We make orchard machines and sell them through dealers to apple and vine growers on narrow, sloping plots.
They need a self-propelled tracked air-blast sprayer, with no seat, that one person walks with or works by radio.

1. We expect to sell 300 a year. Dealers must be able to change belts, bearings and fasteners with hand tools, using standard sizes.
2. It carries 200 L of spray. The filling opening is at least 250 mm clear, with its rim no higher than 1,200 mm. No more than 3 L may stay behind on level ground.
3. It sprays at least 9 L/min in all, at up to 1 MPa. The left and right sides shut off separately, and the air carries the spray 5 m to either side.
4. Our dealers stock nozzles with G1/4 threads. Each nozzle must be aimed by hand.
5. It travels at 2 to 3 km/h while spraying, has a reverse, and turns round on a 3.5 m headland.
6. With a full tank it climbs and parks on 15 degrees. Its mean ground pressure is then at most 30 kPa, since growers spray soon after rain.
7. It is at most 2,400 mm long, 1,100 mm wide and 1,500 mm high, and weighs at most 550 kg dry.
8. If the operator lets go of the drive control, or the radio signal is lost, it stops and brakes by itself. Any loss of electric power stops the engine, and so does an emergency stop within reach of the operator.
9. No hand can reach a moving belt, shaft or blade; distances follow ISO 13857.
10. It lives outdoors, is washed down daily, and carries copper and sulphur sprays.

---

**What the slope and the wet row ask**

I budget 400 kg dry. The pieces add up to nearer 460 kg, so I calculate with 660 kg full. On 15 degrees the weight pulls 660 × 9.81 × sin 15° = 1,680 N. Soft ground may add a tenth of the load on the tracks, about 630 N. The sprocket has 11 teeth of 60 mm, a pitch radius of 105 mm, so climbing takes 2,310 × 0.105 = 243 N m and parking 176 N m.

The outer road wheels stand 741 mm apart on tracks 180 mm wide. Mean ground pressure is 6,475 N / (2 × 0.741 × 0.18 m²) = 24 kPa.

**Where the engine can stand**

From the front come controls, tank, engine and fan. The operator walks ahead, away from the spray. An engine in the front box would shorten the fuel line, but its air cleaner reaches 830 mm above the ground and the box ends at 790 mm. It stands under the hood instead, with its crank across the machine.

A crank along the machine would drive the fan without an angle gearbox. The transaxle would then need one, with a shaft under the tank in place of a belt that also serves as the main clutch.

The travel belt runs through a tunnel under the tank's right side. Lifting the whole tank over it would raise the roof by about 90 mm, and the water with it, which is the wrong way on a side slope.

**One engine, three belts**

The 8.5 kW petrol engine gives 22.5 N m at 3,600 rpm. The fan takes about 12 N m at 2,520 rpm (3.2 kW), the pump 0.3 kW and the climb 1.7 kW. With a fifth lost on the way, that is 6.5 kW.

Pulleys of 80 and 160 mm and a 27:1 transaxle make 54:1. Speed is 3,600 / 54 × 0.66 m = 44 m/min, or 2.6 km/h. Hydraulic track motors would give a free choice of speed, but they bring oil work that dealers can't do with hand tools. The bought transaxle has a clutch and a disc brake for each track, so the machine turns about a braked track.

Pump and fan have electromagnetic clutches of 60 N m. The fan's 25 mm shaft carries 12 N m: 16 × 12,000 / (π × 25³) = 3.9 MPa. The belt bends it more. Taken as three times the 150 N at the pulley's rim, 78 mm behind the last bearing, its pull gives 32 × 450 × 78 / (π × 25³) = 23 MPa. C45 bears several times that, even at a keyway.

**A brake that waits for the belt**

With two plain cables on one lever, a stretched belt would let the brake off before the belt grips, and 660 kg would roll. So the clutch cable's sheath stands on a rocker, 36 mm from its pivot, and the rocker pulls the brake wire at 100 mm. The brake spring's 135 N holds the rocker until the clutch wire pulls 135 × 100 / 36 = 375 N. The belt is then already tight. With a broken belt, the brake stays on.

I estimate 370 N m of belt grip at the sprockets against the 243 needed, and 450 N m of braking against 176. Both are to be tested.

For radio work, 400 N actuators push three levers. The clutch wire's 510 N needs 510 × 46 / 70 = 335 N. Friction in the brake cable's bends comes on top: it may add 65 N at most, and has to be measured before release, or a stronger actuator fitted. Without a radio signal the actuators draw in 30 mm at 30 mm/s, so the machine brakes within about a second.

**A frame that needs no large machine**

At 300 a year, saw, laser, press brake and welding jig suit the chassis: S235 track beams of 60 × 50 × 4, rails of 50 × 50 × 3 and a 3 mm deck. Bearing seats can't be held true across such a weldment. The wheels therefore sit in small keels, bored after welding and bolted on. Each side has four pairs of cast-iron wheels on 6204 bearings, and a pair carries about 6,475 / 8 = 810 N. A screw slides the idler to tension the track.

**Moving air, and guarding it**

The fan is 512 mm across, with eight moulded nylon blades in a turned aluminium hub. Its tip speed is π × 0.512 × 42 = 68 m/s. Air turns outward through a slot, 85 mm wide at its rim, past ten nozzles that swivel 30 degrees each way. Two hand-set deflectors shape the top.

The shroud is vacuum-formed from ASA, which needs only a male tool. The back plate is 3 mm steel with a welded rim. A jack screw lifts the whole unit to tension its belt.

The inlet grille has gaps of 16.5 mm, which ask 120 mm to anything that turns. The inlet holds it 127 mm from the blades; one 40 mm shorter would leave 87. A closed disc, 160 mm across, fills the grille's middle, because the shaft's end comes within 97 mm of the rings. From the nearest gap it is 124 mm away.

**Keeping the liquid moving**

The pump gives 15 L/min. Ten nozzles take 10.4 and the agitator's jet 2.8, which leaves 1.8 for the regulator to return. Two solenoid valves serve left and right. The tank is rotomoulded HDPE with a sump, covers are stainless, and the chassis is coated.

Harness, fuel line and the regulator's hose share the belt's tunnel, clear of the belt. Grommets protect the hoses where they pass through the deck.

**Building and reaching it**

The chassis is welded and coated first. Wheels, transaxle, engine, pump and shafts follow, then the fan unit from its bench, the tank, battery and control case, tracks, levers and covers. The hood lifts off two latches and opens a switch that stops the engine. These latches and the one on the front box's hatch lock with a key: the hatch's opening, 113 mm high, asks 850 mm to the travel belt in the tunnel, which lies within 700 mm. The travel belt's trough draws off forward after two bolts.

**Check against the brief**

1. Service: met for belts (section A), bearings (6204, 6206 and UCP205) and metric fasteners, with spanners, hex keys and a puller. The transaxle is a special bought unit.
2. Tank: 200 L met, with that mark 98 mm under the roof; opening 277 mm inside the strainer against 250, met; rim at 1,037 mm against 1,200, met. Residue is estimated under 2 L on the level, to be tested; expect up to about 5 L on 8.5 degrees.
3. Spray: 10.4 L/min against 9, and 1 MPa, by the ratings, met; separate sides, met. The 5 m reach is to be tested.
4. Nozzles: G1/4 and aimed by hand, met.
5. Travel: 2.6 km/h, between 2 and 3, with reverse, met. The turning circle is about 2.8 m against 3.5, met.
6. Slope: to be tested. Ground pressure 24 kPa against 30, met.
7. Size: about 2,220 mm long with the gear lever down, 988 mm over the wheel caps and 1,354 mm high with the fan unit raised and a deflector upright, against 2,400, 1,100 and 1,500, met. Mass: estimated at 460 kg against 550, to be weighed.
8. Stopping: letting go and radio loss brake the machine by design, to be tested. Power loss, the front stop button and a stop by radio earth the ignition, met. One miss remains: if power fails during radio work, the clutch actuator stays out. The drum brake then stays off, and only the dead engine holds the machine. Before release, all three actuators must be made to let go of their levers when power fails, so that the brake spring can act and neither steering clutch keeps a track from the brake. What has to be worked out is a link between actuator and lever that carries the push, 335 N plus friction at the clutch lever, only while it has current.
9. Guards: missed in one place, which must be cured before release. The open 85 mm air slot lets a hand reach the blades, and needs close-set bars inside the ring of nozzles, clear of spray and aiming, which must be in place when the 5 m reach is tested. Two things have to be worked out. Near the blades the gaps may be no more than 8 mm, so bars of 2.5 mm would close about a quarter of the slot there, and the fan must still have air enough. The bars would also cover the heads of the four bolts that are loosened to tension the fan's belt. The inlet grille and the hatch's lock are met. The model still lacks these bars, the actuators' release in point 8 and the fan hub's coating in point 10.
10. Corrosion: to be tested. Copper sprays pit bare aluminium, so the fan hub, which is drawn bare, must be anodised or coated before release.

design.py (build123d, millimetres) builds the pieces and their assembly, and ends with product, the parts list, where each made piece names the folder of its shop programs. Its other words: bodies: what moves as one, the first standing still; joins: how the copies of a body hold; joints: a tree, each at 0 in the pose drawn; stops: copies that meet at the end of a range; loops: pins that close a linkage; couples: gears, screws, belts and cables; followers: pushed along until they touch; rolls: how it runs on the floor; springs: their two ends; cables: drawn only; order: each copy with the way it comes from, and how far; show: about six seconds of the product at work; along: threaded on before the wire is fixed; carries: the load of its use; yearly: how many are made in a year; spec: the ratings, loads, sizes and flows of such a product; drives: what moves each axis; tools: tool points with their payload. Part 1 of 6:

FILE: design.py
"""Self-propelled tracked air-blast sprayer for orchards, 200 L. +x points to the fan, -y is the machine's left side."""
import math
from functools import cache

from build123d import *


# Body
HALF = 442  # half the width over the covers
DECK_Z, DECK_T, DECK_HALF, DECK_LIP, DECK_FRONT = 405, 3, 448, 18, -935
UNDER_DECK = DECK_Z - DECK_T
BOX_FRONT, BOX_TOP, BAY_FRONT, BAY_END, HOOD_END = -1025, 790, -555, -2, 630
TANK_FRONT, TANK_END = BAY_FRONT + 6, BAY_END - 4  # room in its bay for the moulding's scatter of 1% and for its warming
ROOF, ARCH_R, SKIN = 1030, 240, 1.2

# Track and running gear
TRACK_Y, TRACK_W, TRACK_PITCH, CARCASS, LUG_H, CORD, SEAM = 395, 180, 60, 20, 12, 12, (6, 3)  # the moulding seam is a ridge between the lugs
CORE_R, CORE_IN, CHANNEL_W, HORN_H, HORN_W = 13, 9, 24, 22, 19  # steel cores and their guide horns, which the wheels guide with 4 of play
WHEEL_R, WHEEL_FIRST, WHEEL_STEP, WHEEL_RIBS = 78, -392, 247, 3
WHEEL_Z = WHEEL_R + CARCASS + LUG_H
WHEEL_X = [WHEEL_FIRST + k * WHEEL_STEP for k in range(4)]
ROLLER_R, ROLLER_X, ROLLER_Z = 62, -35, 282
IDLER_R, IDLER_X, IDLER_Z, IDLER_W, IDLER_HUB_D, IDLER_TRAVEL = 87, 557, 240, 20, 69, 30
SPROCKET_X, SPROCKET_Z, SPROCKET_TEETH, SPROCKET_ROOT, SPROCKET_TIP, SPROCKET_T = -575, 250, 11, 84, 108, 15
SPROCKET_HUB_D, SPROCKET_HUB, SPROCKET_BORE, SPROCKET_KEY, SPROCKET_KEY_AT = 60, (-30, 45), 30, 56, 6
RIM_IN, RIM_OUT, RIM_T, WEB_T, HUB_R, HUB_END, NOSE_D = 35, 70, 7, 7, 23, 72, 30  # a wheel, from the track's middle
HOUSING_D, HOUSING_HALF, SHOULDER_HALF, SHOULDER_BORE = 60, 33, 11, 40
B6204, B6206, SEAL = (20, 47, 14), (30, 62, 16), (30, 47, 7)  # ISO 15 ball bearings and DIN 3760 seal
SHAFT_FIT, HOUSING_FIT, SLIP_FIT = 0.01, 0.02, 0.02  # a ring that turns under its load is pressed (k6, N7), the other slides (H7, g6)
END_FLOAT = 0.15  # behind each outer ring, so that no pair of bearings is clamped through its balls
RING_END = SHOULDER_HALF + B6204[2]
AXLE_COLLAR, AXLE_THREAD, AXLE_HALF, IDLER_AXLE_HALF, RELIEF = 26, 16, 94, 71, (12.8, 4)
FORK_IN, FORK_T, FORK_X, FORK_BASE_T, FORK_H, FORK_RIB = 38, 8, 440, 10, 48, 14
SLEEVE_X, SHANK_FRONT, SHANK_NUT_T, LUG_X, LUG_T, SCREW_X = (250, 410), 205, 20, 100, 20, (50, 300)

# Chassis: sections are width, height, wall, corner radius
BEAM, SLEEVE, SHANK, CROSS, RAIL, BAR = (60, 50, 4, 6), (60, 50, 4, 6), (50, 40, 4, 6), (60, 80, 4, 6), (50, 50, 3, 5), (30, 30, 2, 3)
BEAM_X, BEAM_TOP, KEEL_T, KEEL_R, KEEL_WINDOW, KEEL_BAR = (-455, 425), 211, 4, 42, (90, 30), 14
HANGER_X, HANGER, HANGER_BOLT = [x + WHEEL_STEP / 2 for x in WHEEL_X[:-1]], (30, 40, 40), 20  # a hanger's length, width and height
POST_T, POST_TAB = 8, (70, 36, 8)
BEAM_Z, SLEEVE_Z = BEAM_TOP - BEAM[1] / 2, BEAM_TOP + SLEEVE[1] / 2
FRONT_CROSS, REAR_CROSS = (-425, BEAM_TOP + CROSS[1] / 2), (275, 231)
RAIL_Y, RAIL_END, RAIL_Z = 175, 702, UNDER_DECK - RAIL[1] / 2
RAIL_IN, RAIL_LOW = RAIL_Y - RAIL[0] / 2, UNDER_DECK - RAIL[1]
AXLE_ARM_Y, AXLE_ARM_T, AXLE_TUBE_D, CAP_BOLT, CAP_DEEP = 250, 20, 55, 38, 50
NOSE_T, NOSE_END, BRACE_X, BRACE_H = 5, -680, -885, 90
TORQUE_BOSS, TORQUE_T = (100, -72), 8  # on the transaxle's case
BEARER_X, PROP_Y, WEB_X, BRIDGE_WEB_T = (-160, 527, -25), (-100, 52), 420, 6  # under tank, engine and angle gearbox
GEARBOX_RIB_Y, GEARBOX_RIB_H, GEARBOX_RIB_T = 58, 20, 5  # between the angle gearbox's seat and its belt's slot
CLEAT, CLEAT_LONG, BOX_CLEAT_X, HOOD_CLEAT_X = (30, 3), 360, -930, 130
BOX_SCREW_X, COVER_SCREW_Z, LID_SCREW_Z, LID_LIP = (-790, -582), 426, 777, 25

# Drive line
ENGINE_X, ENGINE_FACE, ENGINE_PLATE_T, CRANK_H = 400, 62, 5, 120
ENGINE_Z = DECK_Z + ENGINE_PLATE_T + CRANK_H
ENGINE_BOLTS = [(ENGINE_X + dx, y) for dx in (-80, 80) for y in (30, -100)]
FAN_BELT_Y, GROOVE_STEP = 80, 25
TRAVEL_BELT_Y, PUMP_BELT_Y = FAN_BELT_Y + GROOVE_STEP, FAN_BELT_Y + 2 * GROOVE_STEP
BELT_W, BELT_H, BELT_TOP, GROOVE_DEEP, GROOVE_ANGLE = 13, 8, 3.3, 12, 38  # ISO 4183 section A
SMALL_PD, SMALL_GROOVE_ANGLE = 118, 34  # ISO 4183 section A, up to this datum diameter
ENGINE_PD, PULLEY_PD, PULLEY_HALF, PULLEY_HUB, PULLEY_HUB_R, SET_SCREW_AT = (112, 80, 80), 160, 10, 28, 24, 19
SHAFT_D, KEY_W, KEY_H, KEY_SUNK, KEY_L, KEYWAY = 25, 8, 7, 4, 32, 3.3  # DIN 6885 A
LEAN, GEAR_PAIRS, CASE_HALF = 30, ((66, 22), (51, 17), (48, 16)), 55  # transaxle: wheel and pinion radii, axle first
GEAR_U = [sum(sum(pair) for pair in GEAR_PAIRS[:k]) for k in range(4)]
FLANK_HALF, FLANK_BOSS_D, SELECTOR_AT, SELECTOR_Y = 70, 110, (320, -15), -85  # over the transaxle's covers
STEER_AT, STEER_ARM, STEER_LEAN, STEER_SWING, STEER_Y, STOP_BAR_X, STOP_BAR_HALF = (308, 53), 32, 5, 19, CASE_HALF + 3, -886, 170
PUMP_X, PUMP_Z, PUMP_Y = 134, 495, 250
PUMP_BOLTS = [(PUMP_X + dx, PUMP_Y + dy) for dx in (-35, 45) for dy in (-32, 32)]
BRIDGE_T, BRIDGE_W, BLOCK_H, BLOCK_BOLTS, BLOCK_FOOT, BLOCK_X = 15, 40, 36.5, 105, 15, (410, 570)  # sizes of UCP205
LINE_Z = RAIL_LOW + 7 - BLOCK_H
BEVEL_X, COUPLING_X, REAR_BELT_X = 92, 200, 648
BEVEL_BOLTS = [(BEVEL_X + dx, dy) for dx in (-35, 35) for dy in (-35, 35)]
LINE_X = (COUPLING_X + 1, REAR_BELT_X + PULLEY_HALF)
JOCKEY_R, JOCKEY_ARM, CLUTCH_W, CLUTCH_T, CLUTCH_PAD_T, CLUTCH_SWING = 55, 203, 32, 8, 20, 10
CLUTCH_PIVOT, CLUTCH_HORN, RETURN_HORN, HORN_HALF, CLUTCH_LUG_X = (-320, RAIL_Z), 68, 38, 15, -439
JOCKEY_X, JOCKEY_Z = CLUTCH_PIVOT[0] - JOCKEY_ARM, CLUTCH_PIVOT[1]
CLUTCH_Y = RAIL_IN - CLUTCH_PAD_T
CLUTCH_MID = CLUTCH_Y - CLUTCH_T / 2
CLUTCH_SPRING = dict(wire=4, outer=22, active_coils=9, free_length=68, fitted_length=68.5)  # in a steering cable: 470 N when the lever is pulled
BRAKE_SPRING = dict(wire=2.5, outer=20, active_coils=33, free_length=115, fitted_length=175)  # 135 N puts the brake on
BRAKE_CAM, BRAKE_Y, BRAKE_ARM, BRAKE_SWING, BRAKE_LUG_X, TAB_T, HOOK_GAP = (133, 13), -110, 60, 20, -739, 6, 1
NEUTRAL_SWITCH = (280, 72)  # on the transaxle's case
TENSIONER_X, TENSIONER_Z, TENSIONER_SLOT, TENSIONER_T = 315, 422, (260, 340), 8  # the gearbox belt's own jockey
MAGNET_BELT, MAGNET_HUB, MAGNET_BOLT_R, MAGNET_EAR_T, MAGNET_TURN = 30, (3, 38), 72, 6, (0, 115)  # the clutches of pump and fan, from the faces that carry them
KEEPER_T, KEEPER_GAP, KEEPER_W, KEEPER_REACH, KEEPER_FOOT_T = 8, 4, 20, 50, 5
KEEPER_BOLTS, FOOT_SLOT = [(ENGINE_X + dx, TRAVEL_BELT_Y + 18) for dx in (45, 100)], 36
NOSE_GUARD_X, NOSE_GUARD_Y, NOSE_GUARD_Z, NOSE_GUARD_T = (-805, -457), (FLANK_HALF + 2, RAIL_IN - 1), (292, UNDER_DECK - 2), 1.5  # round the travel belt, under the deck
NOSE_SCREW_X, NOSE_SCREW_Y, NOSE_FLANGE_Y, CABLE_SLOT = (-770, -490), RAIL_IN + 12, RAIL_Y - 4, (8, 326)  # the slot's width and foot
PULLEY_HOOD_Y, PULLEY_HOOD_TOP, ARM_SLOT_Y, DRAW_OUT = 134, 545, (CLUTCH_MID - 10, CLUTCH_MID + 8), 30  # the transaxle is drawn forward so far, and then lowered

# Fan unit; outlines are measured from the fan's axis
FAN_Z, PLATE_X, PLATE_T, BAND_W, BAND_T = 681, 702, 3, 22, 2
SLOT_X = PLATE_X + PLATE_T
PEAR_R, CROWN_HALF, CROWN_H, FLOOR_H, BELLY_R, BELLY_BLEND, FLOOR_END = 375, 150, 484, -223, 285, 60, 815
SHROUD_X, SHROUD_LIP, SHROUD_T, SHROUD_BLEND, SHROUD_LONG, DUCT_R, DUCT_DRAFT = 790, 10, 4, 70, 202, 262, 3
ROD_D, ROD_LONG = 20, SHROUD_X + SHROUD_LIP - SHROUD_T - SLOT_X
RODS = [(0, 381), (-227, 261), (227, 261), (-327, -115), (327, -115)]
NOZZLES = [(195, 334, 38), (268, 224, 30), (318, 109, 15), (335, -16, -10), (302, -160, -25)]  # across, up, elevation
PLUGS, PLUG_WASHER = [(-245, 185), (245, 185)], (10.5, 30, 2.5)  # bolts that close two spare holes in the back plate
UPRIGHT, UPRIGHT_Y, UPRIGHT_TOP, PLATE_BOLT_Y, PLATE_BOLT_H = (50, 4), 155, 910, 183, (-161, 199)
JACK_BAR = (*BAR[:2], 3, 4.5)
PLATE_SLOT, JACK_X, JACK_HOLE, JACK_LUG_H, JACK_LUG_T = 60, PLATE_X - 18, 11, 168, 12  # 26 down to fit the fan belt and 26 up to tension it
TOP_TEE_TURN, SADDLES, SADDLE_HOLE, TEE_DEEP, GASKET = 32, ((0, -36), (4, 24)), 18, 11, (6.5, 11.4, 2.5)  # a saddle: its tee, and how far along the hose
INLET_T, INLET_X, INLET_KNEE, INLET_RIM, FLARE = 1.5, 968, 1041, 320, 19
INLET_R = DUCT_R - SHROUD_T - INLET_T
GRILLE_X, SPOKE_D, SPOKE_GAP, GRILLE_SCREW_R, SPOKES = 1047, 3, 9, 292, 6  # its gaps ask 120 to anything that turns
RING_D, RING_FIRST, RING_STEP, RINGS, DISC_R = 2.5, 83, 19, 10, 80
PAD_T, FLANGE_T, FLANGE_R, FLANGE_BOLT_R, BARREL_D, BARREL_BORE, BARREL_X, SPINDLE_D = 10, 8, 72, 57, 80, 54, (674, 850), 36
CONE_R, CONE_TOP_R, CONE_H, CONE_T, VANES = 190, 66, 140, 1.5, 6
BLADES, BLADE_X, BLADE_TIP, BLADE_PITCH, FAN_HUB_R, FAN_HUB_HALF, STEM_D, STEM_IN, STEM_BOLT_R = 8, 895, 256, 30, 70, 22, 22, 36, 53
BLADE_ROWS = [(76, 64, -8, 4.4), (130, 88, -3, 4.2), (190, 108, 2, 3.8), (260, 118, 6, 3.2)]  # radius, chord, twist, thickness
DEFLECTOR_L, DEFLECTOR_W, DEFLECTOR_LIP, DEFLECTOR_T, DEFLECTOR_HOLES, DEFLECTOR_HOLE_V = 265, 78, 19, 2, (172, 190), 12
DEFLECTOR_POSE, KNUCKLE_D, KNUCKLE_L, LINK_L, LINK_W, LINK_T = (16, -30), 27, 41.9, 325, 18, 3
GUARD_X, GUARD_Z, GUARD_TOP, GUARD_T, GUARD_SCREW = (608, 668), 342, 400, 2, (620, RAIL_Z)
RIVET_NUT, BELT_COVER_R, BELT_COVER_X = (9, 14, 13, 1.5), 100, HOOD_END + 4  # body and head of an M6 rivet nut
GUARD_HALF = RAIL_IN - RIVET_NUT[3]
GUARD_GAP, GUARD_TONGUE_TOP, BELT_COVER_LOW, BELT_COVER_STEP = 2, 460, 360, 428  # guard and belt cover overlap at every height of the fan unit
TRAY_X, TRAY_LONG, TRAY_LOW, TRAY_T, TRAY_SCREW, TRAY_TAIL_TOP = (-55, 308), 297, 228, 1.2, (30, 267), 303  # either side of the rear crossmember

# Tank and covers
TANK_WALL, TANK_EDGE, TUNNEL_Y, TUNNEL_Z, LID_X, LID_HOLE, LID_R, LID_SCREW_R = 6, 12, 70, 563, -246, 320, 195, 180
TANK_BOLTS, INSERT, TANK_SLOT = [(x, y) for x in (-360, -80) for y in (-270, 20)], (14, 16), (18, 10)
FLUTE_Y, FLUTE_R, FLUTE_DEEP, FLUTE_TOP = (-300, -150, 0, 150, 300), 45, 30, 850  # they stiffen the end walls
SUMP_AT, SUMP, SUMP_DRAFT, SUMP_PORT = (-260, -70), (140, 90, 45), 5, 26
LEVELS, TICK, TICK_X = (508, 591, 647, 704, 760, 817, 874, 932), (48, 2, 0.6), -501  # a tick for each 25 L
DRAIN_X, DRAIN_Z, FITTING_D = -287, 236, 28
AGITATOR, RETURN = (-225, 440), (395, 640)  # in the tank's rear and front walls
SKIRT_SCREWS = [(x, z) for x in (-514, -280, -40) for z in (COVER_SCREW_Z, 538)]
STIFFENER, STIFFENER_X, HOOD_SCREW_Z = (25, 4, 412, 782), (30, 605), (435, 685)
OUTLET_X, OUTLET_Y, OUTLET_D = 315, 290, 64
SHIELD_X, SHIELD_LOW, TONGUE_Y, TONGUE_LOW, VENT_Z = 100, 680, (-150, 55), 450, 900
STRIKER_DEEP, STRIKER_FOOT, STRIKER_T = 32, 40, 2
EDGE_RAIL, EDGE_RAIL_HALF, RIB, RIB_Y = (40, 20), HALF - 4, (25, 15), (-260, 60, 170, 290)  # folded angles, by depth and spot-welded leg
FLOOR_TAB, FLOOR_SCREWS = 30, [(-918, y) for y in (-225, 225)]  # they hold the front box's floor on the deck
DUCT_Y, DUCT_WIDE, DUCT_HALF, DUCT_HIGH, DUCT_MOUTH = -226, 102, 148, 240, 175  # leads air from under the deck to the engine's blower
LATCH_X, LATCH_Z, HATCH_X, HATCH_Z, HATCH_W, HATCH_H, HINGE_STEP, HINGE_AXIS = 318, 461, -816, 562, 256, 110, 156, 2.1
HINGE_RIVETS, RIVET_D, HATCH_STOP = ((-17, 0, 17), 10), 3, (280, 24, 2)
FILLER, NECK_D, NECK_TOP, NECK_HOLE = (-778, -311), 48, 822, 56
FUEL_Z, FUEL_X, FUEL_Y, FUEL_EAR, FUEL_STAND_X = 600, (-872, -742), (-420, -160), 14, (-930, -712)
BATTERY_AT, BATTERY, BATTERY_POSTS, BATTERY_ROD_Y = (-636, -270), (128, 197, 200), (35, 75), 130
VALVE_PLATE, VALVE_PLATE_Z, VALVE_SCREWS = (82, 112, 4), 223, [(-20, -36), (20, -36)]
TRAP_AT = (-910, 300)
FILTER_AT, SECTIONS_AT, EARTH_AT, HOOD_SWITCH_AT, FOOT_BOLT = (150, -250), (480, 260), (-590, -395), (SHIELD_X + SKIN + STRIKER_DEEP / 2, TONGUE_Y[0] + STRIKER_FOOT / 2), 48
HOSE_HOLES, GROMMET_D, COOLING_SLOTS = [(570, -250), (570, 250), (15, 35), (-845, CLUTCH_MID)], 30, (208, -60)

# Controls
LEVER_X, LEVER_Z, LEVER_Y, LEVER_SWING = -765, 620, (-15, 85, 185, 285), 25
ARM_SIDE, ARM_ENDS, ARM_PUSH, ARM_PULL, ARM_SPRING, ROD_SUNK = 20, (-55, 110), 70, -46, -25, 22
ROCKER_T, ROCKER_SEAT, ROCKER_PULL, ROCKER_LEAN, ROCKER_SWING = 16, 36, 100, 8, 12  # the clutch cable's sheath and the brake wire, from the rocker's pivot
ROCKER_PIVOT, BRAKE_STOP = (-52, ARM_PULL - ROCKER_SEAT), (-100, 17)  # from the clutch lever's pivot
LEVER_D, LEVER_BEND_R, KNOB_D, LEVER_SLOT_W, JAM_NUT_T = 12, 25, 35, 20, 6
STAND_X, STAND_Z, STAND_Y, BRACKET_T, BRACKET_NOSE, PIVOT_WASHER = -580, 600, (-130, 350), 10, 65, 2
ACTUATOR_SHUT, ACTUATOR_STROKE, ACTUATOR_D, ROD_END_R, CLIP_AT, CLIP_DROP = 135, 30, 33, 10, 85, 35
ACTUATOR_X = LEVER_X + ARM_SIDE / 2 + ROD_END_R + ACTUATOR_SHUT
LEVER_SPRING = dict(wire=1.4, outer=12, active_coils=18, free_length=42, fitted_length=BRACKET_NOSE - ARM_SIDE / 2 - 1.5)
ACTUATED, THROTTLE, CLUTCH = (0, 1, 3), 2, 3
DISC_SPRING, DISC_SQUEEZE = (20, 10.2, 0.8, 1.35), 0.35  # DIN 2093 B: outside, bore, thickness, height; 660 N
GEAR_KNOB, GEAR_SLOT_Z, GEAR_RISE = (-1090, -386, 790), (664, 767), 25
PANEL_Z, STOP_Y, KEY_Y, SWITCH_Y, AERIAL_Y = 720, 120, 220, (-80, -140, -200), 0  # on the front wall
REGULATOR_AT, REGULATOR_NECK, GAUGE_UP, GAUGE_SUNK, GAUGE_D = (350, 620), 30, 80, 25, 62  # on the front wall
CASE_AT, CASE, CASE_BOLT, BOARD, BOARD_HOLES, BOARD_Z = (-760, 305), (150, 200, 62), 88, (120, 170, 2.4), (54, 79), 10

SIDES = (-1, 1)
X, Y, Z = Vector(1, 0, 0), Vector(0, 1, 0), Vector(0, 0, 1)


# ---------------------------------------------------------------- shapes that many pieces share
def sin(a):
    return math.sin(math.radians(a))


def cos(a):
    return math.cos(math.radians(a))


def tan(a):
    return math.tan(math.radians(a))


def at(x, y, z, way=Z, across=None):
    """The place at x, y, z whose own z points along way and whose own x along across."""
    return Location(Plane((x, y, z), x_dir=across or (Y if abs(way.X) > 0.9 else X), z_dir=way))


def upright(x, y, z, t):
    """The place of a plate of thickness t that stands lengthwise, centred on y."""
    return at(x, y + t / 2, z, -Y)


def on_fan(x, across=0, up=0, turn=0, way=X):
    return at(x, across, FAN_Z + up, way) * Rot(0, 0, turn)


def on_case(u=0, v=0, y=0):
    """A place on the transaxle: u along its leaning case."""
    return at(SPROCKET_X, y, SPROCKET_Z, -Y, Vector(-sin(LEAN), 0, cos(LEAN))) * Pos(u, v, 0)


def chamfered(points):
    """Corners (r, z) or (r, z, chamfer) as plain points."""
    out = []
    for k, p in enumerate(points):
        here = Vector(*p[:2])
        ends = [here + (Vector(*q[:2]) - here).normalized() * p[2] for q in (points[k - 1], points[(k + 1) % len(points)])] if len(p) > 2 else [here]
        out += [(e.X, e.Y) for e in ends]
    return out


def turned(points):
    with BuildPart() as part:
        with BuildSketch(Plane.XZ):
            Polygon(*chamfered(points), align=None)
        revolve(axis=Axis.Z)
    return part.part


def straight(a, b):
    return [Edge.make_line(a, b)] if (b - a).length > 1e-4 else []


def corners(points, off=0.0):
    """Edges beside the line through (x, y) or (x, y, radius), off to its left."""
    p = [Vector(*q[:2]) for q in points]
    ways = [(b - a).normalized() for a, b in zip(p, p[1:])]
    edges, last = [], p[0] + Z.cross(ways[0]) * off
    for k in range(1, len(p) - 1):
        a, b, r = ways[k - 1], ways[k], points[k][2]
        turn = math.copysign(1, a.cross(b).Z)
        centre = p[k] - a * r * tan(a.get_angle(b) / 2) + Z.cross(a) * r * turn
        arc = [centre - Z.cross(w) * (r * turn - off) for w in (a, (a + b).normalized(), b)]
        edges += straight(last, arc[0]) + [Edge.make_three_point_arc(*arc)]
        last = arc[2]
    return edges + straight(last, p[-1] + Z.cross(ways[-1]) * off)


def bent(points, t):
    """The section of a sheet of thickness t whose middle runs through (x, y) or (x, y, middle radius)."""
    left, right = corners(points, t / 2), corners(points, -t / 2)
    return Face(Wire(left + right + [Edge.make_line(left[0] @ 0, right[0] @ 0), Edge.make_line(left[-1] @ 1, right[-1] @ 1)]))


def channel(width, height, t, r):
    """The middle line of an upturned U by its outside sizes, its top on y = 0."""
    x, mid = width / 2 - t / 2, r + t / 2
    return [(-x, -height), (-x, -t / 2, mid), (x, -t / 2, mid), (x, -height)]


def wrap(circles, off=0.0):
    """The taut loop round (x, y, radius), clockwise; a negative radius presses on it from outside."""
    c = [(Vector(x, y), r + off) for x, y, r in circles]
    runs = []
    for (a, ra), (b, rb) in zip(c, c[1:] + c[:1]):
        out = (b - a).normalized().rotate(Axis.Z, math.degrees(math.acos((ra - rb) / (b - a).length)))
        runs.append((a + out * ra, b + out * rb))
    edges = []
    for before, run in zip(runs[-1:] + runs, runs):
        edges += [Edge.make_tangent_arc(before[1], (before[1] - before[0]).normalized(), run[0]), Edge.make_line(*run)]
    return Wire(edges)


def rod_path(points, r):
    with BuildLine(mode=Mode.PRIVATE) as path:
        FilletPolyline(*points, radius=r)
    return path.wire()


def bent_rod(points, d, r, wall=0):
    with BuildPart() as rod:
        with BuildSketch(Plane(points[0], z_dir=Vector(points[1]) - Vector(points[0]))):
            Circle(d / 2)
            if wall:
                Circle(d / 2 - wall, mode=Mode.SUBTRACT)
        sweep(path=rod_path(points, r))
    return rod.part


def tube(section, length, holes=()):
    """Hollow section along z; holes are (place, diameter) through one wall."""
    w, h, wall, r = section
    with BuildPart() as part:
        with BuildSketch():
            RectangleRounded(w, h, r)
            RectangleRounded(w - 2 * wall, h - 2 * wall, r - wall, mode=Mode.SUBTRACT)
        extrude(amount=length)
        for place, d in holes:
            with Locations(place):
                Cylinder(d / 2, 2 * wall + 2, mode=Mode.SUBTRACT)
    return part.part


def angle_bar(size, length, holes=()):
    leg, wall = size
    with BuildPart() as part:
        with BuildSketch():
            Polygon((0, 0), (leg, 0), (leg, wall), (wall, wall), (wall, leg), (0, leg), align=None)
        extrude(amount=length)
        for place, d in holes:
            with Locations(place):
                Cylinder(d / 2, 2 * wall + 2, mode=Mode.SUBTRACT)
    return part.part


def plate(outline, t, holes=(), r=0):
    """A flat piece from its corners, rounded by r; holes are (x, y, diameter)."""
    with BuildPart() as part:
        with BuildSketch() as sketch:
            if isinstance(outline, list):
                Polygon(*outline, align=None)
            else:
                add(outline)
            if r:
                fillet(sketch.vertices(), r)
            for x, y, d in holes:
                with Locations((x, y)):
                    Circle(d / 2, mode=Mode.SUBTRACT)
        extrude(amount=t, dir=Z)
    return part.part


def oblong(x0, x1, y0, y1):
    return [(x0, y0), (x1, y0), (x1, y1), (x0, y1)]


def disc(r):
    return Face(Wire.make_circle(r))


def bolt_circle(r, count, d, first=45):
    return [(r * cos(first + k * 360 / count), r * sin(first + k * 360 / count), d) for k in range(count)]


def block(x0, x1, y0, y1, z0, z1, r=0):
    box = Solid.make_box(x1 - x0, y1 - y0, z1 - z0, Plane((x0, y0, z0)))
    return box.fillet(r, box.edges()) if r else box


def peg(place, d, length):
    return Solid.make_cylinder(d / 2, length, Plane(place))


def shaft_keyway(d, z, length=KEY_L):
    """The seat of a key on the +x side of a shaft along z."""
    with BuildPart(mode=Mode.PRIVATE) as seat:
        with BuildSketch(Plane((d / 2 - KEY_SUNK, 0, z), x_dir=Z, z_dir=X)):
            SlotOverall(length, KEY_W)
        extrude(amount=2 * KEY_SUNK)
    return seat.part


def hub_keyway(d, z0, z1):
    return block(0, d / 2 + KEYWAY, -KEY_W / 2, KEY_W / 2, z0, z1)


def key_in(place, d, z):
    return place * at(d / 2 - KEY_SUNK, 0, z, X, Z)


# ---------------------------------------------------------------- chassis: one MIG-welded frame
def make_track_beam():
    return tube(BEAM, BEAM_X[1] - BEAM_X[0])


def make_left_track_beam():
    taps = [(at(-BEAM[0] / 2, VALVE_PLATE_Z + dz - BEAM_Z, DRAIN_X + dx - BEAM_X[0], X), 5) for dx, dz in VALVE_SCREWS]
    return tube(BEAM, BEAM_X[1] - BEAM_X[0], taps)


def make_beam_cap():
    w, h = BEAM[0] / 2 - 2, BEAM[1] / 2 - 2
    return plate(oblong(-w, w, -h, h), 3, [(0, 8 - h, 5)], 3)  # the hole vents and drains the beam


def make_keel():
    """One of two cheeks that four wheel housings tie into a box. Its top edge bears under the beam, and its lower edge clears the guide horns."""
    top = BEAM_TOP - BEAM[1] - WHEEL_Z
    first, last = WHEEL_X[0], WHEEL_X[-1]
    with BuildPart() as keel:
        with BuildSketch():
            with BuildLine():
                add(corners([(first - KEEL_R, top), (first - KEEL_R, -KEEL_R, KEEL_R), (last + KEEL_R, -KEEL_R, KEEL_R), (last + KEEL_R, top)]))
                Line((last + KEEL_R, top), (first - KEEL_R, top))
            make_face()
            with Locations(*[(x, 0) for x in WHEEL_X]):
                Circle(HOUSING_D / 2 + 0.2, mode=Mode.SUBTRACT)
            with Locations(*[(x, KEEL_BAR + KEEL_WINDOW[1] / 2 - KEEL_R) for x in HANGER_X]):
                RectangleRounded(*KEEL_WINDOW, 12, mode=Mode.SUBTRACT)
            with Locations(*[(x, top) for x in HANGER_X]):
                SlotOverall(HANGER[0] + 22, 12, mode=Mode.SUBTRACT)  # clears the hanger's weld
            with Locations(*[(x, top - HANGER_BOLT) for x in HANGER_X]):
                Circle(6.75, mode=Mode.SUBTRACT)
        extrude(amount=KEEL_T)
    return keel.part


def make_hanger():
    """A block, welded all round under a track beam; a bolt clamps both cheeks of the keel to it."""
    long, wide, high = HANGER
    with BuildPart() as hanger:
        with BuildSketch():
            Rectangle(long, wide)
        extrude(amount=high)
        add(peg(at(0, -wide / 2, HANGER_BOLT, Y), 13, wide), mode=Mode.SUBTRACT)
    return hanger.part


def make_post_tab():
    """Welded on a track beam; the roller post is bolted to it."""
    width, height, t = POST_TAB
    return plate([(-width / 2, 0), (width / 2, 0), (20, height), (-20, height)], t, [(0, HANGER_BOLT, 13.5)], 2)


def hub_bore(seat, half=HOUSING_HALF, shoulder=SHOULDER_HALF, bore=SHOULDER_BORE, stock=0.0):
    """Two bearing seats with a shoulder between them, from the +z end down; stock is left to bore after welding."""
    r, shoulder = seat / 2 - stock, shoulder - END_FLOAT
    return [(r, half, 1 + stock), (r, shoulder), (bore / 2, shoulder), (bore / 2, -shoulder), (r, -shoulder), (r, -half, 1 + stock)]


HOUSING_SEAT, IDLER_BORE, BARREL_SEAT = B6204[1] + SLIP_FIT, B6204[1] - HOUSING_FIT, B6206[1] + SLIP_FIT
HOUSING = [(HOUSING_D / 2, -HOUSING_HALF, 1), (HOUSING_D / 2, HOUSING_HALF, 1), *hub_bore(HOUSING_SEAT)]


def make_wheel_housing():
    return turned(HOUSING)


def make_roller_post():
    low, r = BEAM_TOP - ROLLER_Z, HOUSING_D / 2 + 12
    with BuildPart() as post:
        with BuildSketch():
            Circle(r)
            Polygon((-r - 10, low), (r + 10, low), (r, 0), (-r, 0), align=None)
            Circle(HOUSING_D / 2 + 0.2, mode=Mode.SUBTRACT)
            with Locations((0, low + HANGER_BOLT)):
                Circle(6.75, mode=Mode.SUBTRACT)
        extrude(amount=POST_T)
    return post.part


def make_idler_sleeve():
    return tube(SLEEVE, SLEEVE_X[1] - SLEEVE_X[0])


def make_screw_lug():
    return plate(oblong(-22, 22, -SLEEVE[1] / 2, 23), LUG_T, [(0, 0, 16.5)], 2)


def make_front_crossmember():
    return tube(CROSS, 2 * TRACK_Y + BEAM[0])


def make_rear_crossmember():
    return tube(CROSS, 2 * TRACK_Y - BEAM[0])


def make_gusset():
    return plate([(0, 0), (80, 0), (80, 8), (12, 70), (0, 70)], 5)


def make_front_post():
    return tube(RAIL, RAIL_LOW - FRONT_CROSS[1] - CROSS[1] / 2)


def make_rear_post():
    return tube(RAIL, RAIL_LOW - REAR_CROSS[1] - CROSS[1] / 2)


def make_rail():
    """The same tube serves both sides: the inner wall takes a rivet nut for the pulley guard, and the holes for those of trays and nose guard go right through."""
    guard = [at(RAIL[0] / 2, 0, GUARD_SCREW[0] - DECK_FRONT, X)]
    trays = [at(0, s * RAIL[1] / 2, x + dx - DECK_FRONT, Y) for s in SIDES for x in TRAY_X for dx in TRAY_SCREW]
    nose = [at(RAIL_Y - NOSE_SCREW_Y, s * RAIL[1] / 2, x - DECK_FRONT, Y) for s in SIDES for x in NOSE_SCREW_X]
    return tube(RAIL, RAIL_END - DECK_FRONT, [(place, RIVET_NUT[0]) for place in guard + trays + nose])


def make_deck_bearer():
    """From rail to rail: one lies under the tank, one behind the engine's feet and one ahead of the angle gearbox."""
    return tube(BAR, 2 * RAIL_IN)


def make_engine_prop():
    """Two of them stand on the rear crossmember and carry the deck ahead of the engine's feet."""
    return tube(BAR, UNDER_DECK - REAR_CROSS[1] - CROSS[1] / 2)


def make_gearbox_rib():
    """Runs under the deck from a bearer to an engine prop, and keeps the angle gearbox in line against its belt's pull."""
    return plate(oblong(BEARER_X[2] + BAR[0] / 2, REAR_CROSS[0] - BAR[0] / 2, UNDER_DECK - GEARBOX_RIB_H, UNDER_DECK), GEARBOX_RIB_T)


def make_bridge_web():
    """Makes a bearer of the front bearing bridge, between the engine's feet."""
    return plate(oblong(-RAIL_IN, RAIL_IN, LINE_Z + BLOCK_H + BRIDGE_T, UNDER_DECK), BRIDGE_WEB_T)


def make_rear_bar():
    return tube(BAR, DECK_HALF - 8 - RAIL_IN - RAIL[0])


def make_nose_gusset():
    return plate([(DECK_FRONT + 10, 0), (DECK_FRONT + 10, -8), (NOSE_END - 40, -62), (NOSE_END, -62), (NOSE_END, 0)], NOSE_T)


def make_deck_brace():
    """Props the deck's overhanging front corner from the rail."""
    reach = DECK_HALF - 8 - RAIL_IN - RAIL[0]
    return plate([(0, 0), (0, -BRACE_H), (15, -BRACE_H), (reach, -8), (reach, 0)], NOSE_T)


def make_axle_arm():
    back, half = FRONT_CROSS[0] - CROSS[0] / 2 - SPROCKET_X, CAP_BOLT + 13
    with BuildPart() as arm:
        add(plate([(1, -half), (45, -half), (back, -32), (back, 34), (45, half), (1, half)], AXLE_ARM_T, [(0, 0, AXLE_TUBE_D)]))
        add([peg(at(1, s * CAP_BOLT, AXLE_ARM_T / 2, X), 10, 25) for s in SIDES], mode=Mode.SUBTRACT)
    return arm.part


def make_axle_cap():
    half = CAP_BOLT + 13
    with BuildPart() as cap:
        add(plate(oblong(-CAP_DEEP, -1, -half, half), AXLE_ARM_T, [(0, 0, AXLE_TUBE_D)]))
        add([peg(at(0, s * CAP_BOLT, AXLE_ARM_T / 2, -X), 11, CAP_DEEP) for s in SIDES], mode=Mode.SUBTRACT)
    return cap.part


def make_torque_bracket():
    """Sits on the front crossmember's corner and keeps the transaxle from turning about its axle."""
    boss, front, top = on_case(*TORQUE_BOSS).position, FRONT_CROSS[0] - CROSS[0] / 2, FRONT_CROSS[1] + CROSS[1] / 2
    x, z = boss.X - front, boss.Z - top
    with BuildPart() as bracket:
        with BuildSketch():
            Polygon((0, 12 - CROSS[1]), (0, 0), (CROSS[0] - 8, 0), (CROSS[0] - 8, 12), (x + 8, z + 18), (x - 14, z - 14), (-10, 12 - CROSS[1]), align=None)
            with Locations((x, z)):
                Circle(21)
                Circle(5.5, mode=Mode.SUBTRACT)
        extrude(amount=TORQUE_T)
    return bracket.part


def make_bearing_bridge():
    return plate(oblong(-BRIDGE_W / 2, BRIDGE_W / 2, -RAIL_IN, RAIL_IN), BRIDGE_T, [(0, s * BLOCK_BOLTS / 2, 10) for s in SIDES])


def pair(centre, dx=0, dy=0):
    return [(centre[0] + s * dx, centre[1] + s * dy) for s in SIDES]


BATTERY_RODS, CASE_BOLTS = pair(BATTERY_AT, dy=BATTERY_ROD_Y), pair(CASE_AT, dx=CASE_BOLT)
FOOT_BOLTS = pair(FILTER_AT, dx=FOOT_BOLT) + pair(SECTIONS_AT, dx=FOOT_BOLT)
DECK_BOLTS = CASE_BOLTS + FOOT_BOLTS + [EARTH_AT]

DECK_LINE = channel(2 * DECK_HALF, DECK_LIP, DECK_T, DECK_T)
# For the transaxle, the jockey, the clutch arm, the jockey's nut and the input pulley
DRIVE_OPENING = [(STOP_BAR_X + 18, -105), (-575, -105), (-575, 80), (CLUTCH_LUG_X - 13, 80), (CLUTCH_LUG_X - 13, ARM_SLOT_Y[0]), (CLUTCH_PIVOT[0] + 22, ARM_SLOT_Y[0]), (CLUTCH_PIVOT[0] + 22, ARM_SLOT_Y[1]),
                 (JOCKEY_X + 30, ARM_SLOT_Y[1]), (JOCKEY_X + 30, RAIL_IN - 4), (JOCKEY_X - 30, RAIL_IN - 4), (JOCKEY_X - 30, PULLEY_HOOD_Y),
                 (NOSE_GUARD_X[0] + 2, PULLEY_HOOD_Y), (NOSE_GUARD_X[0] + 2, NOSE_GUARD_Y[0]), (STOP_BAR_X + 18, NOSE_GUARD_Y[0])]


def make_deck():
    with BuildPart() as deck:
        with BuildSketch(Plane.YZ.offset(DECK_FRONT)):
            add(bent(DECK_LINE, DECK_T))
        extrude(amount=HOOD_END - DECK_FRONT)
        with BuildSketch():  # two tabs close the fan belt's guard either side of the belt cover
            for s in SIDES:
                Polygon(*oblong(HOOD_END, GUARD_X[1], *sorted((s * (BELT_COVER_R + GUARD_T / 2 + GUARD_GAP), s * RAIL_IN))), align=None)
        extrude(amount=-DECK_T)
        with BuildSketch() as openings:
            Polygon(*DRIVE_OPENING, align=None)
            Polygon(*oblong(35, 410, FAN_BELT_Y - 14, FAN_BELT_Y + 14), align=None)  # gearbox belt and its jockey
            fillet(openings.vertices(), 5)
            with Locations(*ENGINE_BOLTS, *PUMP_BOLTS):
                SlotOverall(FOOT_SLOT, 11)
            with Locations(COOLING_SLOTS):
                with GridLocations(0, 26, 1, 6):
                    SlotOverall(110, 10)
            with Locations((ENGINE_X, DUCT_Y - DUCT_WIDE / 2)):
                with GridLocations(98, 0, 3, 1):
                    RectangleRounded(92, DUCT_WIDE - 8, 8)
            with Locations(SUMP_AT):
                RectangleRounded(SUMP[0] + 22, SUMP[1] + 22, 45)
            middle = sum((Vector(p) for p in TANK_BOLTS), Vector()) / len(TANK_BOLTS)
            for x, y in TANK_BOLTS:  # the slots point to their middle, so that the tank may shrink and grow
                with Locations((x, y)):
                    SlotOverall(*TANK_SLOT, rotation=math.degrees(math.atan2(y - middle.Y, x - middle.X)))
            for places, d in ((BEVEL_BOLTS + KEEPER_BOLTS, 9), (DECK_BOLTS + BATTERY_RODS, 6.6), (FLOOR_SCREWS, 5.5), (HOSE_HOLES + [FILTER_AT], GROMMET_D), ([TRAP_AT, HOOD_SWITCH_AT], 12.5)):
                with Locations(*places):
                    Circle(d / 2)
        extrude(amount=-DECK_T, mode=Mode.SUBTRACT)
    return deck.part


def make_engine_plate():
    with BuildPart() as part:
        with BuildSketch():
            with Locations((ENGINE_X, -55)):
                RectangleRounded(250, 220, 10)
                RectangleRounded(90, 150, 15, mode=Mode.SUBTRACT)
            with Locations(*ENGINE_BOLTS):
                SlotOverall(FOOT_SLOT, 11, mode=Mode.SUBTRACT)
        extrude(amount=ENGINE_PLATE_T)
    return part.part


def make_left_cleat():
    return angle_bar(CLEAT, CLEAT_LONG, [(at(0, COVER_SCREW_Z - DECK_Z, x - BOX_CLEAT_X, X), 6.2) for x in BOX_SCREW_X])


def make_right_cleat():
    return angle_bar(CLEAT, CLEAT_LONG, [(at(COVER_SCREW_Z - DECK_Z, 0, x - BOX_CLEAT_X, Y), 6.2) for x in BOX_SCREW_X])


def make_hood_guide():
    return angle_bar(CLEAT, CLEAT_LONG)


SHELF_Y, SHELF_T, STAND_T, STAND_W, STAND_BEND = (TUNNEL_Y + 4, HALF - SKIN), 2.5, 3, 120, 6
SHELF_LINE = channel(SHELF_Y[1] - SHELF_Y[0], TUNNEL_Z - DECK_Z, SHELF_T, 8)
STAND_LINE = channel(FUEL_STAND_X[1] - FUEL_STAND_X[0], FUEL_Z - DECK_Z, STAND_T, STAND_BEND)
FUEL_STAND_MID, FUEL_BOLTS = sum(FUEL_STAND_X) / 2, [(x + s * FUEL_EAR, FILLER[1]) for x, s in zip(FUEL_X, SIDES)]


def make_tank_shelf():
    """Carries the tank's right side and makes the tunnel for the travel belt."""
    width = SHELF_Y[1] - SHELF_Y[0]
    with BuildPart() as shelf:
        with BuildSketch(Plane.YZ.offset(BAY_FRONT)):
            add(bent(SHELF_LINE, SHELF_T))
        extrude(amount=BAY_END - BAY_FRONT)
        add([peg(at(x, width / 2, z - TUNNEL_Z, -Y), 6.2, 3) for x, z in SKIRT_SCREWS if z < TUNNEL_Z], mode=Mode.SUBTRACT)
    return shelf.part


def make_fuel_stand():
    with BuildPart() as stand:
        with BuildSketch(Plane.XZ):
            add(bent(STAND_LINE, STAND_T))
        extrude(amount=STAND_W / 2, both=True)
        with Locations(*[(x - FUEL_STAND_MID, 0) for x, _ in FUEL_BOLTS]):
            Hole(3.3)
    return stand.part


def make_battery_frame():
    with BuildPart() as frame:
        with BuildSketch():
            RectangleRounded(BATTERY[0] + 23, BATTERY[1] + 22, 8)
            RectangleRounded(BATTERY[0] + 1, BATTERY[1] + 1, 2, mode=Mode.SUBTRACT)
        extrude(amount=5)
    return frame.part


def make_left_upright():
    return angle_bar(UPRIGHT, UPRIGHT_TOP - UNDER_DECK, [(at(0, PLATE_BOLT_Y - UPRIGHT_Y, FAN_Z + h - UNDER_DECK, X), 9) for h in PLATE_BOLT_H])


def make_right_upright():
    return angle_bar(UPRIGHT, UPRIGHT_TOP - UNDER_DECK, [(at(PLATE_BOLT_Y - UPRIGHT_Y, 0, FAN_Z + h - UNDER_DECK, Y), 9) for h in PLATE_BOLT_H])


def make_jack_bar():
    """Lies across the uprights; the screw that lifts the fan unit hangs from it."""
    length = 2 * UPRIGHT_Y + 20
    return tube(JACK_BAR, length, [(at(0, s * JACK_BAR[1] / 2, length / 2, Y), JACK_HOLE) for s in SIDES])


def make_lever_post():
    return tube(BAR, STAND_Z - BAR[1] - DECK_Z)


def make_lever_beam():
    return tube(BAR, STAND_Y[1] - STAND_Y[0] + 2 * BAR[0])


def make_lid_post():
    return tube(BAR, BOX_TOP - SKIN - BAR[1] - STAND_Z)


def make_throttle_stop():
    return tube(BAR, STAND_X - BAR[0] / 2 - LEVER_X - LEVER_D / 2)


BRACKET_BACK, STOP_HALF = STAND_X + BAR[0] / 2 - LEVER_X, 15
BRACKET_FOOT = [(-18, STAND_Z - LEVER_Z), (BRACKET_BACK, STAND_Z - LEVER_Z), (BRACKET_BACK, 28)]
STOP_NOSE = [(-18, 18), (-BRACKET_NOSE, ARM_PULL + STOP_HALF), (-BRACKET_NOSE, ARM_PULL - STOP_HALF), (20 - BRACKET_NOSE, ARM_PULL - STOP_HALF)]
BRACKET_HOLES = [(x, 2, 24) for x in range(40, 150, 36)]  # they lighten it


def actuator_bracket(nose, holes=()):
    """Carries a lever and, behind it, the eye and the clip of its actuator."""
    eye, back = ACTUATOR_X - LEVER_X, ARM_PUSH - 25
    ear = [(eye + 13, ARM_PUSH + 11), (eye - 11, ARM_PUSH + 11), (eye - 11, back), (30, back)]
    return plate(nose + BRACKET_FOOT + ear, BRACKET_T, [(0, 0, 8), (eye, ARM_PUSH, 5), (eye - CLIP_AT, ARM_PUSH - CLIP_DROP, 6), *BRACKET_HOLES, *holes], 3)


def make_lever_bracket():
    return actuator_bracket(STOP_NOSE)


def make_clutch_bracket():
    """Its nose carries the brake rocker and the brake cable's stop."""
    (x, z), (front, high) = ROCKER_PIVOT, BRAKE_STOP
    nose = [(front, high + STOP_HALF), (front, high - STOP_HALF), (x - 13, z - 13), (x + 13, z - 13)]
    return actuator_bracket(nose, [(x, z, 8), (x - 2, 0, 44)])


def make_throttle_bracket():
    return plate(STOP_NOSE + BRACKET_FOOT, BRACKET_T, [(0, 0, 10.2), *BRACKET_HOLES], 3)


def make_cable_stop():
    """Takes the adjuster at the end of a control cable's sheath, or a spring's hook."""
    return plate(oblong(-STOP_HALF, STOP_HALF, -10, 34), TAB_T, [(0, 0, 8.4)], 3)


def make_twin_stop():
    """Takes a steering cable's adjuster and the hook of the lever's spring."""
    step = ARM_PULL - ARM_SPRING
    return plate(oblong(step - STOP_HALF, STOP_HALF, -10, 34), TAB_T, [(x, 0, 8.4) for x in (0, step)], 3)


STEER_PIVOT, STEER_TILT = on_case(*STEER_AT).position, Vector(sin(STEER_LEAN), 0, -cos(STEER_LEAN))
STEER_HOLE = STEER_PIVOT + STEER_TILT * STEER_ARM


def make_stop_bar():
    """Lies across the deck's nose from rail to rail, and takes the thrust of the steering cables' sheaths."""
    return tube(BAR, 2 * STOP_BAR_HALF)


def make_steering_stop():
    return plate(oblong(-STOP_HALF, STOP_HALF, -10, STEER_HOLE.Z - DECK_Z), TAB_T, [(0, 0, 8.4)], 3)


def rail_lug(y, z, d):
    """Hangs under a rail, with its hole inboard of it at y and z."""
    inner, low = RAIL_IN - abs(y), RAIL_LOW - z
    return plate([(-11, -11), (10, -11), (inner + 22, low - 18), (inner + 22, low), (inner - 8, low), (-11, 9)], TAB_T, [(0, 0, d)], 3)


BRAKE_AT = on_case(*BRAKE_CAM, BRAKE_Y).position
CLUTCH_WIRE_Z, RETURN_Z, BRAKE_WIRE_Z = CLUTCH_PIVOT[1] - CLUTCH_HORN, CLUTCH_PIVOT[1] - RETURN_HORN, BRAKE_AT.Z - BRAKE_ARM
INPUT = on_case(GEAR_U[3]).position
SCREEN_LINE = [(BAY_FRONT - SKIN, NOSE_GUARD_Y[0] + SKIN / 2), (NOSE_GUARD_X[0] - SKIN / 2, NOSE_GUARD_Y[0] + SKIN / 2, 1.5 * SKIN), (NOSE_GUARD_X[0] - SKIN / 2, PULLEY_HOOD_Y - SKIN)]
PULLEY_HOOD_LINE = [(NOSE_GUARD_Y[0], PULLEY_HOOD_TOP - SKIN / 2), (PULLEY_HOOD_Y + SKIN / 2, PULLEY_HOOD_TOP - SKIN / 2, 1.5 * SKIN), (PULLEY_HOOD_Y + SKIN / 2, DECK_Z)]


def make_spring_lug():
    return rail_lug(CLUTCH_MID, RETURN_Z, 6.6)


def make_brake_lug():
    return rail_lug(BRAKE_Y, BRAKE_WIRE_Z, 8.4)

def make_clutch_lug():
    """Stands on the front crossmember, props the deck under the tank shelf's leg and closes the nose guard behind.
    It takes the clutch cable's adjuster, and the clutch arm rests in its notch."""
    inner, near, far, outer = [y - CLUTCH_MID for y in (NOSE_GUARD_Y[0] + NOSE_GUARD_T + 0.5, *ARM_SLOT_Y, RAIL_IN)]
    low, rest, top = [z - CLUTCH_WIRE_Z for z in (FRONT_CROSS[1] + CROSS[1] / 2, CLUTCH_PIVOT[1] - CLUTCH_W / 2, UNDER_DECK)]
    return plate([(inner, low), (outer, low), (outer, top), (far, top), (far, rest), (near, rest), (near, top), (inner, top)], TAB_T, [(0, 0, 8.4)], 3)


def make_pulley_screen():
    """The inner and front walls of the box round the travel belt's pulley. The transaxle's round cover closes its notch."""
    with BuildPart() as screen:
        with BuildSketch(Plane.XY.offset(DECK_Z)):
            add(bent(SCREEN_LINE, SKIN))
        extrude(amount=PULLEY_HOOD_TOP - SKIN - DECK_Z, dir=Z)
        shaft = SHAFT_D / 2 + 2
        add(block(INPUT.X - DRAW_OUT - shaft, INPUT.X + shaft, 0, RAIL_IN, DECK_Z, INPUT.Z + shaft), mode=Mode.SUBTRACT)
    return screen.part


def make_pulley_hood():
    """The top and outer wall of that box, which ends at the tank's tunnel. The belt slips off between it and the pulley."""
    with BuildPart() as hood:
        with BuildSketch(Plane.YZ.offset(NOSE_GUARD_X[0] - SKIN)):
            add(bent(PULLEY_HOOD_LINE, SKIN))
        extrude(amount=BAY_FRONT - NOSE_GUARD_X[0], dir=X)
    return hood.part


def make_jockey_bracket():
    """The gearbox belt is tensioned by sliding its jockey along the slot."""
    (first, last), low = TENSIONER_SLOT, DECK_Z - TENSIONER_Z
    with BuildPart() as bracket:
        add(plate(oblong(first - 20, last + 20, low, 18), TENSIONER_T, r=3))
        with BuildSketch():
            with Locations(((first + last) / 2, 0)):
                SlotCenterToCenter(last - first, 10.5)
        extrude(amount=TENSIONER_T, mode=Mode.SUBTRACT)
    return bracket.part


def duct_line(inset):
    r, high = DUCT_HALF - inset, DUCT_HIGH - inset
    return [(-r, 0), (-r, high, r), (r, high, r), (r, 0)]


def make_intake_duct():
    return plate(bent(duct_line(SKIN / 2), SKIN), DUCT_WIDE - 2 * SKIN)


def duct_side(holes):
    line = duct_line(0)
    return plate(Face(Wire(corners(line) + [Edge.make_line(line[-1], line[0])])), SKIN, holes)


def make_duct_face():
    return duct_side([(0, ENGINE_Z - DECK_Z, DUCT_MOUTH)])


def make_duct_back():
    return duct_side([])


def make_clutch_pad():
    return plate(oblong(-20, 20, -17, 17), CLUTCH_PAD_T, [(0, 0, 10)], 3)


# ---------------------------------------------------------------- running gear
TRACK_CIRCLES = [(SPROCKET_X, SPROCKET_Z, SPROCKET_ROOT + CORE_IN), (ROLLER_X, ROLLER_Z, ROLLER_R), (IDLER_X, IDLER_Z, IDLER_R + CORE_IN), (WHEEL_X[-1], WHEEL_Z, WHEEL_R), (WHEEL_X[0], WHEEL_Z, WHEEL_R)]
TRACK_LINKS = round(wrap(TRACK_CIRCLES, CORD).length / TRACK_PITCH)


def make_track():
    cords = wrap(TRACK_CIRCLES, CORD)
    start = cords.param_at_point((SPROCKET_X - SPROCKET_ROOT - CORE_IN - CORD, SPROCKET_Z))
    with BuildPart() as link:  # x runs along the track, y outward from the cords
        for s in SIDES:
            with BuildSketch(Plane.XZ.offset(CORD - CARCASS + 2)):
                Polygon(*[(x, s * z) for x, z in ((-13, 8), (22, 8), (22, 28), (12, 33), (12, 88), (-13, 88))][::s], align=None)
            extrude(amount=-LUG_H - 2, taper=17)
            with BuildSketch(Plane.XY.offset(s * CHANNEL_W / 2)):
                Polygon((-15, 2 - CORD), (-7, -CORD - HORN_H), (7, -CORD - HORN_H), (15, 2 - CORD), align=None)
            extrude(amount=s * HORN_W)
        with Locations((0, CORE_R - CORE_IN - CORD)):
            Cylinder(CORE_R, CHANNEL_W + 2)
    places = [(cords.position_at(u := (start + k / TRACK_LINKS) % 1), cords.tangent_at(u)) for k in range(TRACK_LINKS)]
    with BuildPart() as track:
        extrude(Face(wrap(TRACK_CIRCLES, CARCASS), [wrap(TRACK_CIRCLES)]), TRACK_W / 2, both=True)
        extrude(Face(wrap(TRACK_CIRCLES, CARCASS - 3)), CHANNEL_W / 2, both=True, mode=Mode.SUBTRACT)
        extrude(Face(wrap(TRACK_CIRCLES, CARCASS + SEAM[1]), [wrap(TRACK_CIRCLES, CARCASS - 1)]), SEAM[0] / 2, both=True)
        add([solid.moved(at(*p, Z, way)) for p, way in places for solid in link.solids()])
        add(block(2 * SPROCKET_X, 2 * IDLER_X, -LUG_H, 0, -TRACK_W, TRACK_W), mode=Mode.SUBTRACT)  # the ground flattens the lugs
    return track.part


def dish_pockets(r):
    """The drafted hollows between a wheel's hub, ribs and rim."""
    with BuildPart(mode=Mode.PRIVATE) as pockets:
        with BuildSketch(Plane.XY.offset(RIM_IN + WEB_T)) as floor:
            Circle(r - RIM_T - 1)
            Circle(HUB_R + 1.5, mode=Mode.SUBTRACT)
            with PolarLocations(r / 2, WHEEL_RIBS, 90):
                Rectangle(r, 7, mode=Mode.SUBTRACT)
            fillet(floor.vertices(), 5)
        extrude(amount=HUB_END + 4 - RIM_IN - WEB_T, taper=-2)
        fillet(pockets.edges().group_by(Axis.Z)[0], 3)
        with BuildSketch(Plane.XZ) as slope:  # the ribs slope down from hub to rim
            Polygon((HUB_R + 2.5, HUB_END - 8), (r - RIM_T - 2, RIM_IN + WEB_T + 9), (r - RIM_T - 1, HUB_END + 4), (HUB_R + 2, HUB_END + 4), align=None)
            fillet(slope.vertices().sort_by(Axis.Y)[:2], 3)
        revolve(axis=Axis.Z)
    return pockets.part


def wheel_profile(r):
    bore = B6204[0] / 2 + 0.02
    return [(bore, RING_END, 0.5), (NOSE_D / 2, RING_END, 1), (NOSE_D / 2, RIM_IN), (r, RIM_IN, 1.5), (r, RIM_OUT, 1.5), (HUB_R + 4, RIM_OUT), (HUB_R + 4, HUB_END), (bore, HUB_END, 0.5)]


def dished_wheel(r):
    with BuildPart() as wheel:
        add(turned(wheel_profile(r)))
        add(dish_pockets(r), mode=Mode.SUBTRACT)
    return wheel.part


def make_road_wheel():
    return dished_wheel(WHEEL_R)


def make_top_roller():
    return dished_wheel(ROLLER_R)


def threaded_end(seat, shoulder, end):
    """An M16 end with its relief, rising along z from a seat of that diameter."""
    return [(seat / 2, shoulder, 0.8), (RELIEF[0] / 2, shoulder), (RELIEF[0] / 2, shoulder + RELIEF[1]), (AXLE_THREAD / 2, shoulder + RELIEF[1]), (AXLE_THREAD / 2, end, 1.5), (0, end)]


def axle_profile(seat, shoulder, end):
    half = [(AXLE_COLLAR / 2, SHOULDER_HALF), (seat / 2, SHOULDER_HALF), *threaded_end(seat, shoulder, end)]
    return [(p[0], -p[1], *p[2:]) for p in half[::-1]] + half


WHEEL_SEAT, IDLER_SEAT = HUB_END - 5, FORK_IN - 3
WHEEL_AXLE, IDLER_AXLE = (B6204[0] + SHAFT_FIT, WHEEL_SEAT, AXLE_HALF), (B6204[0] - SLIP_FIT, IDLER_SEAT, IDLER_AXLE_HALF)


def make_wheel_axle():
    return turned(axle_profile(*WHEEL_AXLE))


def make_idler_axle():
    return turned(axle_profile(*IDLER_AXLE))


SPACER = [(B6204[0] / 2 + 0.05, RING_END, 0.3), (NOSE_D / 2, RING_END, 1), (NOSE_D / 2, FORK_IN, 0.3), (B6204[0] / 2 + 0.05, FORK_IN, 0.3)]


def make_idler_spacer():
    return turned(SPACER)


def idler_body(stock=0.0):
    """The idler as cast, with that much to turn off its rim and hub faces."""
    rim, hub = IDLER_W / 2, HOUSING_HALF + stock
    half = [(IDLER_R + stock - 0.3 * bool(stock), rim), (IDLER_R - 13, rim), (IDLER_R - 15, 5), (IDLER_HUB_D / 2 + 1.5, 5), (IDLER_HUB_D / 2, HOUSING_HALF), *[(IDLER_HUB_D / 2 - 0.1, hub)] * bool(stock), (0, hub)]
    with BuildPart() as body:
        with BuildSketch(Plane.XZ) as section:
            Polygon(*[(r, -z) for r, z in half[::-1]], *[(IDLER_R + stock, 0)] * bool(stock), *half, align=None)
            fillet(section.vertices().filter_by(lambda v: abs(abs(v.Y) - 5) < 0.01), 3)
        revolve(axis=Axis.Z)
    return body.part


IDLER_TURNED = [(IDLER_HUB_D / 2, -HOUSING_HALF), (IDLER_R, 0), (IDLER_HUB_D / 2, HOUSING_HALF), *hub_bore(IDLER_BORE)]


def make_idler():
    with BuildPart() as idler:
        add(idler_body())
        add(turned([(0, HOUSING_HALF), *chamfered(IDLER_TURNED)[3:], (0, -HOUSING_HALF)]), mode=Mode.SUBTRACT)
    return idler.part


FORK_BACK = FORK_X + FORK_BASE_T


def make_fork_arm():
    back, low = FORK_BACK - IDLER_X, SLEEVE_Z - IDLER_Z - FORK_H / 2
    with BuildPart() as arm:
        with BuildSketch():
            Circle(27)
            Polygon((back, low), (0, -27), (0, 27), (back, low + FORK_H), align=None)
            with Locations((20, 0)):
                SlotCenterToCenter(40, AXLE_THREAD + 0.4, mode=Mode.SUBTRACT)  # the track's pull seats the axle
        extrude(amount=FORK_T)
    return arm.part


def make_fork_base():
    half = FORK_IN + FORK_T + FORK_RIB
    return plate(oblong(-half, half, -FORK_H / 2, FORK_H / 2), FORK_BASE_T, r=2)


def make_fork_rib():
    return plate([(0, 0), (80, 0), (80, 4), (0, FORK_RIB)], 5)


def make_fork_shank():
    return tube(SHANK, FORK_X - SHANK_FRONT)


def make_shank_nut():
    w, h = SHANK[0] / 2 - SHANK[2] - 0.2, SHANK[1] / 2 - SHANK[2] - 0.2
    return plate(oblong(-w, w, -h, h), SHANK_NUT_T, [(0, 0, 16)], 3)


def make_sprocket():
    gullet = 21
    with BuildPart() as sprocket:
        with BuildSketch() as teeth:
            Circle(SPROCKET_TIP)
            with PolarLocations(SPROCKET_ROOT + gullet, SPROCKET_TEETH, 180):
                Circle(gullet, mode=Mode.SUBTRACT)
            fillet(teeth.vertices(), 6)
            with PolarLocations(59, 5):
                Circle(11, mode=Mode.SUBTRACT)
            Circle(SPROCKET_HUB_D / 2 + 0.2, mode=Mode.SUBTRACT)
        extrude(amount=SPROCKET_T)
    return sprocket.part


SPROCKET_HUB_PROFILE = [(SPROCKET_BORE / 2 + 0.01, SPROCKET_HUB[0], 0.8), (SPROCKET_HUB_D / 2, SPROCKET_HUB[0], 1), (SPROCKET_HUB_D / 2, SPROCKET_HUB[1], 2), (SPROCKET_BORE / 2 + 0.01, SPROCKET_HUB[1], 0.8)]


def make_sprocket_hub():
    with BuildPart() as hub:
        add(turned(SPROCKET_HUB_PROFILE))
        add(hub_keyway(SPROCKET_BORE, *SPROCKET_HUB), mode=Mode.SUBTRACT)
    return hub.part


# ---------------------------------------------------------------- belts, pulleys and shafts
def groove(pd, z):
    top, half = pd / 2 + BELT_TOP, BELT_W / 2
    low = half - GROOVE_DEEP * tan((GROOVE_ANGLE if pd > SMALL_PD else SMALL_GROOVE_ANGLE) / 2)
    return [(top, z - half), (top - GROOVE_DEEP, z - low), (top - GROOVE_DEEP, z + low), (top, z + half)]


BORE_R = SHAFT_D / 2 + 0.01
ENGINE_PULLEY_END = 2 * GROOVE_STEP + PULLEY_HUB
